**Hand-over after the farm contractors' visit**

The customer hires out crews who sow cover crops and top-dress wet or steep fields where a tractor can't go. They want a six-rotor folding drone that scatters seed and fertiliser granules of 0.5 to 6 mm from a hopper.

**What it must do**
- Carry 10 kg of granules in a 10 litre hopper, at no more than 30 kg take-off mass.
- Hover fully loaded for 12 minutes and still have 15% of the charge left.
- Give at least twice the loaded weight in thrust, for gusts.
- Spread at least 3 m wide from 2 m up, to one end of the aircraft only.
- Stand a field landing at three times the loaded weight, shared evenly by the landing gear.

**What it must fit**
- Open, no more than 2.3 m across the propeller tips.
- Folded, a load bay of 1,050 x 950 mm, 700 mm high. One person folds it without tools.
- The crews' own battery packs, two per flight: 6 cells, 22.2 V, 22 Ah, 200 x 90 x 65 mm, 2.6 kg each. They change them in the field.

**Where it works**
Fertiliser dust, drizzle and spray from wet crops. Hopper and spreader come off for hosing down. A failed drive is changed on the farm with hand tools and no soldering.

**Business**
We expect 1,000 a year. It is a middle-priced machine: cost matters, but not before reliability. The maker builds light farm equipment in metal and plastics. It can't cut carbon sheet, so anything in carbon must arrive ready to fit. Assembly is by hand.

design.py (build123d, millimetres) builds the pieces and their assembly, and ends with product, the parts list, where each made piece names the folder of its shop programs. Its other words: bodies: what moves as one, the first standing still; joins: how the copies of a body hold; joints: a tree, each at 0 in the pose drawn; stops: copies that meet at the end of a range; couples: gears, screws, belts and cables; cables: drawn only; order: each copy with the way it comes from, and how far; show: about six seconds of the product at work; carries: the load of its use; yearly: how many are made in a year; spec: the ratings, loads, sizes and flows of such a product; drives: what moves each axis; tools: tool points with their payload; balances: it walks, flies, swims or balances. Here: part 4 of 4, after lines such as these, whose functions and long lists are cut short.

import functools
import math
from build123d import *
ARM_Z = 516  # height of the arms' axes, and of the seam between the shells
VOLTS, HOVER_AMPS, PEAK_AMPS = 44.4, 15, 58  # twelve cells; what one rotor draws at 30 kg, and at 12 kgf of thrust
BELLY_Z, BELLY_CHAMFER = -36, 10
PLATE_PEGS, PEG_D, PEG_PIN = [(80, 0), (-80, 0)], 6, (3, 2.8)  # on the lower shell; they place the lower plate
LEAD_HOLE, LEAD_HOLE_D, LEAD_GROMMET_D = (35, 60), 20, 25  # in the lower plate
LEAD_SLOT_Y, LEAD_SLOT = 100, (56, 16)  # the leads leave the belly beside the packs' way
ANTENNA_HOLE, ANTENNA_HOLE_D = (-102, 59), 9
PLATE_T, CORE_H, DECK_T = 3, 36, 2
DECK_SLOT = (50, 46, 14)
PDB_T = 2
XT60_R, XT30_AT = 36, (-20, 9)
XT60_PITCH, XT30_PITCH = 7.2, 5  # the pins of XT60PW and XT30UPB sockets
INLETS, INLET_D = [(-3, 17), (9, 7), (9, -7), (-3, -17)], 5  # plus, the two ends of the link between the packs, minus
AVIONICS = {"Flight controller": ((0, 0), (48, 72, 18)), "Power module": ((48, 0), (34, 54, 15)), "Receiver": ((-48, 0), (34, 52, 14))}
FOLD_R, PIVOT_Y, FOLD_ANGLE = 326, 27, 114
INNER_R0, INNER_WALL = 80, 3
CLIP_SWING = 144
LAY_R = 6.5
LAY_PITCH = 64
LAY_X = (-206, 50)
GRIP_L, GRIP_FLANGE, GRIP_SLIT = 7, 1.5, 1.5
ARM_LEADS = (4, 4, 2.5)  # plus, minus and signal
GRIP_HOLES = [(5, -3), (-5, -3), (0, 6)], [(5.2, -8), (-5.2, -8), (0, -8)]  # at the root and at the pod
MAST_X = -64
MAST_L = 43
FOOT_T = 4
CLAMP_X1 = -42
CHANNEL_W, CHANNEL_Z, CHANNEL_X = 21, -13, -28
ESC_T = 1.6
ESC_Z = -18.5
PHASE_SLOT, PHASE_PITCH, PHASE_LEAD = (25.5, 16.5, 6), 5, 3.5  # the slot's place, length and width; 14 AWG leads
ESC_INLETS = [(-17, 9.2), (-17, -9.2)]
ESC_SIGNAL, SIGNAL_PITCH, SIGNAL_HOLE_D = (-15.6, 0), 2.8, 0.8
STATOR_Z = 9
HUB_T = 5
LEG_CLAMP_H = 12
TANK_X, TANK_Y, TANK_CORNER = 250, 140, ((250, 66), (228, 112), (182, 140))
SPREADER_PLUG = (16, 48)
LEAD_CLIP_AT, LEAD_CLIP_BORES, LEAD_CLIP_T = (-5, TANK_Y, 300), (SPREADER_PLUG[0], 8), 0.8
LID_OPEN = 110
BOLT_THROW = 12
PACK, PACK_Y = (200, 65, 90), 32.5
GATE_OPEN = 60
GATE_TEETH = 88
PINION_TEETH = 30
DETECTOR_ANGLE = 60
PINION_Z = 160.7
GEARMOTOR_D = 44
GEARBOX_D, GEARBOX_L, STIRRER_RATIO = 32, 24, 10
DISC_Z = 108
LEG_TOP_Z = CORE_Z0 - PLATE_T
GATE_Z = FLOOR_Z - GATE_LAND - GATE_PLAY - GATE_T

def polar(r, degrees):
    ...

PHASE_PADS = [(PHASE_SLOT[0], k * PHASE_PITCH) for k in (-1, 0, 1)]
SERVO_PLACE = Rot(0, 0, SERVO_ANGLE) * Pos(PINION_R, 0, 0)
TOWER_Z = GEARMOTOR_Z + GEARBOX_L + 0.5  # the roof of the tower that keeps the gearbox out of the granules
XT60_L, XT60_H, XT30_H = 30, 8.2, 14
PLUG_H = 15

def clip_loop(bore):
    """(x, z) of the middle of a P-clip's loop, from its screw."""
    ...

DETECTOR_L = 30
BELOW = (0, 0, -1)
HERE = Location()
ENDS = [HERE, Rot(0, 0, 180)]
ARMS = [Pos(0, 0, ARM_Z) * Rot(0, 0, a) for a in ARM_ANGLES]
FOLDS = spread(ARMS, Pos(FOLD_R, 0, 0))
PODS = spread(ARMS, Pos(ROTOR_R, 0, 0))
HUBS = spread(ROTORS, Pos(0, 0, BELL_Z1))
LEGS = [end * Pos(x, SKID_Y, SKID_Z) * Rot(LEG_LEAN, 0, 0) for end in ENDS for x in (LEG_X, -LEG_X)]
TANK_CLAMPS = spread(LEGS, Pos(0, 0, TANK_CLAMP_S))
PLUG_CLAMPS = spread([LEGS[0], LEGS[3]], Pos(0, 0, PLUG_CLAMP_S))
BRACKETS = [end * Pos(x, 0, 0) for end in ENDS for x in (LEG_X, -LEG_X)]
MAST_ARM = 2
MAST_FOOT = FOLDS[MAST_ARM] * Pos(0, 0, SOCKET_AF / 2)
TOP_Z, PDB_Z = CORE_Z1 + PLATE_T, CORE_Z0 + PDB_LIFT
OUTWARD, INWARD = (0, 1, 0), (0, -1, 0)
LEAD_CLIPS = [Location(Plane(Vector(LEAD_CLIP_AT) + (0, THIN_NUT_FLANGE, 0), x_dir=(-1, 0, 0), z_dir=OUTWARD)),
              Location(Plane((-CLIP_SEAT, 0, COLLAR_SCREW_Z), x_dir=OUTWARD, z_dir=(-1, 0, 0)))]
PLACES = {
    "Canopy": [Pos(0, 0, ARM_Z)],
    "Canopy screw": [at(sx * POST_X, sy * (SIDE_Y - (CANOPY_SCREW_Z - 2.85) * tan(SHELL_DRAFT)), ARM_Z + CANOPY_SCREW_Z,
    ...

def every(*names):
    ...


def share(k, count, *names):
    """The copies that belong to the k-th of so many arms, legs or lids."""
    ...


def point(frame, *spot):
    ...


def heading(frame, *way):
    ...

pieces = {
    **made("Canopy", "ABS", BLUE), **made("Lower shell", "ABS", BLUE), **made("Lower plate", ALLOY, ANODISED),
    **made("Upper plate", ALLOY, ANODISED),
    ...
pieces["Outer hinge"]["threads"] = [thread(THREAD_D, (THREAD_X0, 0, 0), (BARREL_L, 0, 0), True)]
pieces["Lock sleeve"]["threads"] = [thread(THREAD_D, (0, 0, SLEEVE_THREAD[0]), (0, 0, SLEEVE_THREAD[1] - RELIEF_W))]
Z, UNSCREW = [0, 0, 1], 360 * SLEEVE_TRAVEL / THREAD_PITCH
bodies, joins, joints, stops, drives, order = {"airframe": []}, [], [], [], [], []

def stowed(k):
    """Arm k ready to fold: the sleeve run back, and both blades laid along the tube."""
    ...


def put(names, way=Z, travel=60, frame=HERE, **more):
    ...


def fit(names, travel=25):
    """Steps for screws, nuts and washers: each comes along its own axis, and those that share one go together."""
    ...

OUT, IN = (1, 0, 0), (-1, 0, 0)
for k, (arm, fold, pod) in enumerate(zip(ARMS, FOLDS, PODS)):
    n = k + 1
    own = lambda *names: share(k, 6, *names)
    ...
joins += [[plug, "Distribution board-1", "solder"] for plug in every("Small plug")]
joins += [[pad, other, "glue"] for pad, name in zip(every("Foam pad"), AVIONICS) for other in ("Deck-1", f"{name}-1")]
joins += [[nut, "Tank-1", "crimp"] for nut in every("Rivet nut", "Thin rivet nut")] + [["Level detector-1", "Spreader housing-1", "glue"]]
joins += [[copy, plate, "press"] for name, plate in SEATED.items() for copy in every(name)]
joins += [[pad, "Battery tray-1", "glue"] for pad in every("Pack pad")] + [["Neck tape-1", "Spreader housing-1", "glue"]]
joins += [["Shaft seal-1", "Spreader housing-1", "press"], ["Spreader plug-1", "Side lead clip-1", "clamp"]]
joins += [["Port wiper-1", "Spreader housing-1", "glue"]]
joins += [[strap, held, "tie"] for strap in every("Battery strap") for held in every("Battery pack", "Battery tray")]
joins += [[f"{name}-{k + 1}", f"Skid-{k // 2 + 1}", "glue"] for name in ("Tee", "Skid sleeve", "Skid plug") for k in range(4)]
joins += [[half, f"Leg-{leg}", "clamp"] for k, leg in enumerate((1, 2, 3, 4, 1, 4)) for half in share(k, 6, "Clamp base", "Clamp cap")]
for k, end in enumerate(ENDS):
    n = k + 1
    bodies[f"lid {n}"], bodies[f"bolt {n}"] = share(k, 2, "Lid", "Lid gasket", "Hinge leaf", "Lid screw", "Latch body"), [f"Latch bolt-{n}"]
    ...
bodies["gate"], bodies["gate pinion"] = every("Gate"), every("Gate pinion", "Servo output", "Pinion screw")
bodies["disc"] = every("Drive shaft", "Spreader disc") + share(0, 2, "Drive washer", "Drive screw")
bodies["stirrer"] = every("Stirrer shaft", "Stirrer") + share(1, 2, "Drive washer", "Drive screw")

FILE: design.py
joints += [{"name": "gate", "type": "hinge", "on": "airframe", "moves": "gate", "at": [0, 0, GATE_Z], "axis": Z, "range": [0, GATE_OPEN]},
           {"name": "gate pinion", "type": "hinge", "on": "airframe", "moves": "gate pinion", "at": point(SERVO_PLACE, 0, 0, PINION_Z),
            "axis": Z},
           {"name": "disc", "type": "hinge", "on": "airframe", "moves": "disc", "at": [0, 0, DISC_Z], "axis": Z},
           {"name": "stirrer", "type": "hinge", "on": "airframe", "moves": "stirrer", "at": [0, 0, TOWER_Z], "axis": Z}]
couples = [{"follows": "gate pinion", "drive": "gate", "ratio": -GATE_TEETH / PINION_TEETH, "between": ["Gate pinion-1", "Gate-1"]},
           {"follows": "stirrer", "drive": "disc", "ratio": 1 / STIRRER_RATIO, "between": ["Stirrer shaft-1", "Drive shaft-1"], "unit": True}]
# the servo's 2 N m and 176 degrees reach the gate through 30 : 88; the disc turns anticlockwise at 1000 rpm, the stirrer at 100
drives += [{"joint": "gate", "by": every("Gate servo", "Servo output"), "rated": 2, "peak": 5, "speed": 120},
           {"joint": "disc", "by": every("Gear motor", "Drive shaft"), "rated": 0.7, "peak": 1.4, "speed": 1000 * 6}]

order += [
    {"group": "board", "steps": [{"put": every("Distribution board")}, put(every("Arm plug", "Small plug"))]},
    {"group": "floor", "steps": [{"put": every("Lower plate")}, *fit(every("Board nut", "Lead grommet")),
                                 put(every("Lower saddle", "Post")), *fit(every("Saddle screw", "Post foot screw")),
                                 put(every("Board spacer")), put("@board"), *fit(every("Board screw"))]},
    {"group": "roof", "steps": [{"put": every("Upper plate")}, *fit(every("Deck nut"))]},
    {"group": "spreader", "steps": [{"put": every("Spreader housing")}, put(every("Port wiper"), BELOW, 20),
                                    put(every("Gate"), BELOW, 90),
                                    put(every("Gear motor", "Drive shaft", "Stirrer shaft"), BELOW, 120),
                                    *fit(every("Gear motor screw", "Shaft seal")),
                                    put(every("Gate servo", "Servo output")), *fit(every("Servo screw")), put(every("Gate pinion"), BELOW),
                                    *fit(every("Pinion screw")), put(every("Stirrer")),
                                    put(every("Spreader disc"), BELOW), *fit(every("Drive washer", "Drive screw")),
                                    *fit(every("Level detector", "Neck tape"))]},
    {"group": "mast", "steps": [{"put": every("Antenna foot")}, put(every("Mast")), *fit(every("Mast screw")), put(every("Antenna"))]},
    {"group": "hopper", "steps": [
        {"put": every("Tank")}, *fit(every("Rivet nut", "Thin rivet nut")),
        *[put(f"Tank bracket-{k + 1}", OUTWARD, 30, place) for k, place in enumerate(BRACKETS)], *fit(every("Bracket screw")),
        *[put(f"Clamp base-{k + 1}", OUTWARD, 20, clamp) for k, clamp in enumerate(TANK_CLAMPS)],
        *fit(share(0, 3, "Clamp base screw") + share(1, 3, "Clamp base screw")),
        put(every("Battery tray")), *fit(every("Tray screw")), put(every("Pack pad")), put(every("Lid gasket")), put(every("Lid")),
        *[put([butt, leaf]) for butt, leaf in zip(every("Hinge butt"), every("Hinge leaf"))],
        *fit(every("Butt screw")), put(every("Latch keeper")), *fit(every("Keeper screw")),
        *[put(share(k, 2, "Latch body", "Latch bolt"), OUT, 110, end) for k, end in enumerate(ENDS)],
        *fit(every("Lid screw")), put("@spreader", BELOW),
        *fit(every("Collar screw", "Side lead clip", "Collar lead clip", "Lead clip screw")), put(every("Spreader plug"), travel=35)]},
    {"put": every("Lower shell")},
    *[{"put": [f"Leg socket-{k + 1}"], "path": [[0, 0, PEG_PIN[1] + 0.2], heading(leg, 0, 0, 100)]} for k, leg in enumerate(LEGS)], put("@floor"),
    *fit(every("Socket screw", "Shell screw")),
    *[put(f"@arm {k + 1}") for k in range(6)], put(every("Upper saddle")), *fit(every("Jaw screw"), 40), put("@roof"),
    *fit(every("Saddle bolt", "Post top screw"), 60),
    put(every("Deck")), *fit(every("Deck screw")), put(every("Foam pad")), put(every(*AVIONICS)), put("@mast"), *fit(every("Foot screw")),
    put(every("Canopy"), travel=80), *fit(every("Canopy screw")),
    *[put(f"Leg-{k + 1}", BELOW, 50, leg) for k, leg in enumerate(LEGS)], *fit(every("Leg bolt", "Leg nut"), 35)]
for k, clamp in enumerate(PLUG_CLAMPS):
    steps = [{"put": [f"Battery plug-{k + 1}"]}, put(f"Clamp base-{k + 5}", OUTWARD, 20, clamp), *fit(share(k + 4, 6, "Clamp base screw"))]
    order += [{"group": f"plug {k + 1}", "steps": steps}, put(f"@plug {k + 1}", INWARD, 20, clamp)]
order += [put("@hopper", BELOW, 400), *[put(f"Clamp cap-{k + 1}", OUTWARD, 20, clamp) for k, clamp in enumerate(TANK_CLAMPS + PLUG_CLAMPS)],
          *fit(every("Leg clamp screw"))]
for k in range(2):
    slid_on = [put(f"{name}-{end + 1}", OUT, 240, PLACES["Skid sleeve"][end]) for name in ("Tee", "Skid sleeve")
               for end in (2 * k, 2 * k + 1)]
    order += [{"group": f"skid {k + 1}", "steps": [{"put": [f"Skid-{k + 1}"]}, *slid_on, *fit(share(k, 2, "Skid plug"))]},
              put(f"@skid {k + 1}", BELOW, 40, LEGS[2 * k])]
# a pack is lifted over the lid's hinges, moved aside of its bolt, and drawn out between the legs
order += [*fit(every("Tee bolt", "Tee nut"), 40),
          *[{"put": [pack], "path": [[0, 0, 12], [0, side * 14, 0], [400, 0, 0]]} for pack, side in zip(every("Battery pack"), (1, -1))],
          {"put": every("Battery strap"), "in_place": "threaded"}]
order += [*[put(f"@propeller {k + 1}") for k in range(6)], *fit(every("Hub screw"))]

# Rails: 44.4 V from the two 22 Ah packs, joined in series by the distribution board's copper, through the anti-spark plugs on the
#   legs, either of which cuts all drives: 90 A in hover at 30 kg, 350 A for a few seconds at full thrust, on 8 AWG leads. As in all such
#   aircraft no fuse lies in the flight supply, where it would stop six rotors at once; each controller limits its own current.
#   Against a short in its leads each arm still needs a fuse of its own, which isn't in the model yet.
#   5 V 2 A and 7.4 V 2 A from the power module, which hangs on the first XT30 socket behind a 5 A fuse.
# Rotors 1 to 6: each has its controller board in the pod (44.4 V; 15 A in hover and 58 A peak, which are 28 and 68 A in the phases);
#   it is fed from its XT60 socket by a 12 AWG pair, commanded by a signal lead from the flight controller, and joined to the stator
#   by three 14 AWG phase leads. No encoders and no brakes.
# Disc and stirrer: the gear motor's own driver, 44.4 V 2.5 A from the second XT30 socket behind a 5 A fuse, and a signal lead.
# Gate: the servo's own driver, 7.4 V 1.5 A from the power module, and a signal lead.
# Level detector, antenna and receiver: 5 V, each on one lead to the flight controller. The radio's disarm switch stops the drives.
# All leads of the spreader pass its plug on the hopper's side, so that hopper and spreader come off for washing.
RED = "#c01818 plastic"
DARK = "black rubber"
GREY = "#404044 plastic"
FRAME = "airframe"
DECK_TOP, PDB_TOP = TOP_Z + DECK_T, PDB_Z + PDB_T
CONTROLLER_END = AVIONICS["Flight controller"][1][1] / 2


def run(frame, *spots, body=FRAME):
    return [(body, Vector(point(frame, *spot))) for spot in spots]


def lead(d, finish, start, end, spots):
    """A cable through its points, which leaves the first along start and meets the last along end."""
    ways = [start] + [(b - a).normalized() + (c - b).normalized() for (_, a), (_, b), (_, c) in zip(spots, spots[1:], spots[2:])] + [end]
    return {"d": d, "finish": finish, "through": [[body, [round(v, 2) for v in spot], [round(v, 3) for v in Vector(way).normalized()]]
                                                  for (body, spot), way in zip(spots, ways)]}


def from_controller(x, side=1):
    """Out of a socket in the flight controller's end, and down through the deck."""
    return run(HERE, (x, side * CONTROLLER_END, DECK_TOP + 12), (x, side * (DECK_SLOT[0] - 1), DECK_TOP - 1))


def laid(x0, quarters, phase):
    """A slack helix in an arm's bore, which straightens when the arm folds."""
    return [(x0 + LAY_PITCH * k / 4, *polar(LAY_R, phase + 90 * k)) for k in range(quarters + 1)]


def harness(n, k):
    """An arm's k-th lead, from the grip in the root through the one in the pod."""
    fold, phase, outer = FOLDS[n - 1], (330, 210, 90)[k], f"outer arm {n}"
    root = run(ARMS[n - 1], *[(INNER_R0 + x, *GRIP_HOLES[0][k]) for x in (-GRIP_FLANGE, GRIP_L)])
    pod = run(PODS[n - 1], *[(x, *GRIP_HOLES[1][k]) for x in (CLAMP_X1 - GRIP_L, CHANNEL_X)], body=outer)
    return root + run(fold, *laid(LAY_X[0], 11, phase)) + run(fold, *laid(LAY_X[1], 12, phase), body=outer) + pod


cables = []
for k, (arm, pod) in enumerate(zip(ARMS, PODS)):
    n, out = k + 1, heading(arm, *OUT)
    on_board = lambda spot: run(pod, (*spot, ESC_Z + ESC_T), body=f"outer arm {n}")
    for side, finish, inlet in zip((1, -1), (RED, DARK), ESC_INLETS):
        plug = run(arm, (XT60_R + XT60_L, side * XT60_PITCH / 2, PDB_TOP + XT60_H / 2 - ARM_Z))
        cables += [lead(ARM_LEADS[0], finish, out, heading(arm, 0.3, 0, -1), plug + harness(n, int(side < 0)) + on_board(inlet))]
    side, across = (1, k - 1) if k < 3 else (-1, 4 - k)
    bay = run(arm, (68, 0, 7)) if across == 0 else run(HERE, (-across * 30, side * 46, ARM_Z + 10)) + run(arm, (70, 0, 7))
    cables += [lead(ARM_LEADS[2], GREY, (0, side, 0), BELOW, from_controller(-across * 6, side) + bay + harness(n, 2) + on_board(ESC_SIGNAL))]
    cables += [lead(PHASE_LEAD, DARK, Z, Z, on_board(spot) + run(pod, (*spot, STATOR_Z - 3), body=f"outer arm {n}")) for spot in PHASE_PADS]

UNDER_PLATE = LEG_TOP_Z - 7.5  # the leads run out between the lower plate and the belly
for clamp, side in zip(PLUG_CLAMPS, (1, -1)):
    flip = lambda *spots: run(HERE, *[(x, side * y, z) for x, y, z in spots])
    for pole, inlet in ((1, INLETS[0] if side > 0 else INLETS[2]), (-1, INLETS[1] if side > 0 else INLETS[3])):
        pin = lambda x: run(clamp, (side * x, -LEG_CLAMP_H - PLUG_H / 2, 6 * pole))
        o, wide = 4 * pole, 4 if inlet[0] > 0 else -4
        cables += [lead(6, RED if pole > 0 else DARK, OUT, IN,
                        flip((PACK[0] / 2, PACK_Y, 436 + o), (132, 70, 420 + o), (112, 110, 401 + o)) + pin(21))]
        under = flip((14 + o, 112, 425 + o), (14 + o, LEAD_SLOT_Y + 3, ARM_Z + BELLY_Z - 4), (17 + o, 86, UNDER_PLATE),
                     (LEAD_HOLE[0] + o - 4, LEAD_HOLE[1] + 9, UNDER_PLATE + 1), (LEAD_HOLE[0] + o, LEAD_HOLE[1] - 2, LEG_TOP_Z + 4),
                     (18 + 1.7 * wide + 4, 36, 527))
        cables += [lead(6, RED if pole > 0 else DARK, IN, BELOW, pin(-21) + under + run(HERE, (*inlet, PDB_TOP)))]

module_x, module_end = AVIONICS["Power module"][0][0], AVIONICS["Power module"][1][1] / 2
for side, finish in ((1, RED), (-1, DARK)):
    feed = [(XT30_AT[0] + side * XT30_PITCH / 2, XT30_AT[1], PDB_TOP + XT30_H), (-14 + 2 * side, 20, 530), (8, 50 + 2 * side, 530),
            (20, 53 + side, 539), (34, 50 + side, 550), (module_x + 2 * side, module_end, 549)]
    cables += [lead(2, finish, Z, INWARD, run(HERE, *feed))]
for side, name in ((1, "Power module"), (-1, "Receiver")):
    (x, _), (_, length, _) = AVIONICS[name]
    cables += [lead(3, GREY, INWARD, OUTWARD,
                    run(HERE, (x, -length / 2, DECK_TOP + 10), (side * 33, -51, DECK_TOP + 12),
                        (side * 18, -CONTROLLER_END, DECK_TOP + 14)))]


def through_clip(across):
    """Down through the P-clip on the collar, so far beside the middle of its loop."""
    x, z = clip_loop(LEAD_CLIP_BORES[1])
    return sorted(run(LEAD_CLIPS[1], (x + across, 5, z), (x + across, -5, z)), key=lambda spot: -spot[1].Z)


def to_spreader(d, finish, start, inside, hole, pin, outside, end):
    """Two cables: from the bay through the belly to the spreader's plug, and on from there.
    hole and pin are its places in the lower plate's grommet and in the plug."""
    plug, half, x, y = PLACES["Spreader plug"][0], SPREADER_PLUG[1] / 2, hole[0] - LEAD_HOLE[0], hole[1] + LEAD_HOLE[1]
    slot_x = 2 * hole[0] - 14
    down = run(HERE, (x, y, LEG_TOP_Z + 7), (x + 4, y + 8, UNDER_PLATE), (slot_x - 3, 86, UNDER_PLATE),
               (slot_x, LEAD_SLOT_Y + 2, ARM_Z + BELLY_Z - 4), (slot_x - 2, 116, 425), (slot_x - 3, TANK_Y + 4, 366))
    return [lead(d, finish, start, BELOW, inside + down + run(plug, (*pin, half))),
            lead(d, finish, BELOW, end, run(plug, (*pin, -half), (2 * pin[0], pin[1] / 2 - 3, -half - 22)) + outside)]


def to_motor(z, across):
    """Along the hopper's underside to the clip on the collar, and round the floor's rim, clear of the disc."""
    y = clip_loop(LEAD_CLIP_BORES[1])[0] + across
    above = run(HERE, (-42, 126 + 2 * across, 226), (-66, 62, z + 86), (-73, y + 14, z + 83))
    return above + through_clip(across) + run(HERE, (-78, y, 166), (-62, y / 2, z + 4), (-GEARMOTOR_D / 2, 0, z))


to_servo, at_servo = lambda z: run(HERE, (-22, 126, z + 24)) + run(SERVO_PLACE, (2, -30, z + 1), (0, -10, z)), heading(SERVO_PLACE, 0, 1, 0)
cables += [
    *to_spreader(5, DARK, Z, run(HERE, (XT30_AT[0], -XT30_AT[1], PDB_TOP + XT30_H), (-29, 6, 531), (-38, 36, 526)),
                 (-4, -3), (-3, 0), to_motor(138, 1.4), OUT),
    *to_spreader(2.5, GREY, OUTWARD, from_controller(-11), (-1, 2), (-0.5, 4), to_motor(144, -2.6), OUT),
    *to_spreader(2, GREY, OUTWARD, from_controller(-15), (1, -3), (2.5, 3), to_servo(197), at_servo),
    *to_spreader(2.5, RED, OUTWARD,
                 run(HERE, (module_x - 8, module_end, 553), (26, 46, 553), (12, 54, 540), (-4, 55, 528), (-22, 58, 522)),
                 (2.5, 3), (4, 0), to_servo(200), at_servo),
    *to_spreader(3, GREY, OUTWARD, from_controller(11) + run(HERE, (-8, 56, 524)), (4.5, -1), (2, -3.5),
                 run(HERE, (18, 138, 226), (54, 116, 188)) + run(PLACES["Level detector"][0], (0, 0, DETECTOR_L)),
                 (*polar(-1, DETECTOR_ANGLE), 0)),
    lead(2.5, DARK, OUTWARD, Z, from_controller(-19)
         + run(HERE, (-39, 64, LEG_TOP_Z + 8), (-47, 61, UNDER_PLATE), (ANTENNA_HOLE[0] + 12, ANTENNA_HOLE[1], UNDER_PLATE - 1),
               (*ANTENNA_HOLE, ARM_Z + BELLY_Z + 1))
         + run(ARMS[MAST_ARM], (130, 0, -41), (150, 0, -29), (172, 0, -18), (222, 0, -18), (240, -15, -12), (247, -17, 10), (250, -8, 36))
         + run(MAST_FOOT, (MAST_X - 10, -4, FOOT_T + MAST_L)))]

each = lambda kind, value, count=6: {f"{kind} {k + 1}": value for k in range(count)}
spin = lambda turns: {f"rotor {k + 1}": 360 * turns * (-1) ** k for k in range(6)}
folded = {name: value + (spin(6)[name] if "rotor" in name else 0) for k in range(6) for name, value in stowed(k).items()}
show = [
    {"move": each("bolt", BOLT_THROW, 2), "seconds": 0.2}, {"move": each("lid", LID_OPEN, 2), "seconds": 0.5},
    {"move": each("lid", 0, 2), "seconds": 0.4}, {"move": each("bolt", 0, 2), "seconds": 0.2},
    {"light": True, "move": {**spin(2), "disc": 720, "gate": GATE_OPEN}, "seconds": 1, "steady": True},
    {"move": {**spin(5), "disc": 1800}, "seconds": 1.5, "steady": True},
    {"move": {**spin(6), "disc": 2160, "gate": 0}, "seconds": 0.5, "steady": True},
    {"move": {name: value for name, value in folded.items() if "blade" not in name}, "seconds": 0.5},
    {"move": {**{name: value for name, value in folded.items() if "blade" in name}, **each("clip", CLIP_SWING)}, "seconds": 0.6},
    {"move": each("fold", FOLD_ANGLE), "seconds": 1.4}]

product = {
    "name": "Six-rotor folding farm drone with granule spreader",
    "yearly": 1000,
    "pieces": pieces,
    "bodies": bodies,
    "joins": joins,
    "joints": joints,
    "stops": stops,
    "couples": couples,
    "drives": drives,
    "tools": [{"on": "Tank-1", "at": [0, 0, 300], "payload_kg": 10}],
    "balances": True,
    "cables": cables,
    "order": order,
    "show": show,
    "carries": [{"on": ["Tank-1"], "newtons": 100}],
    "spec": {
        "grams": 19800,  # frame with drives 12.7 kg, two packs 5.2 kg, spreader 1.9 kg
        "volts": VOLTS, "watts": 4000, "run_hours": 0.2,
        "loads": [{"on": "Hub-1", "newtons": 118, "way": Z, "at": point(HUBS[0], 0, 0, HUB_T)}],  # 12 kgf of peak thrust
    },
}
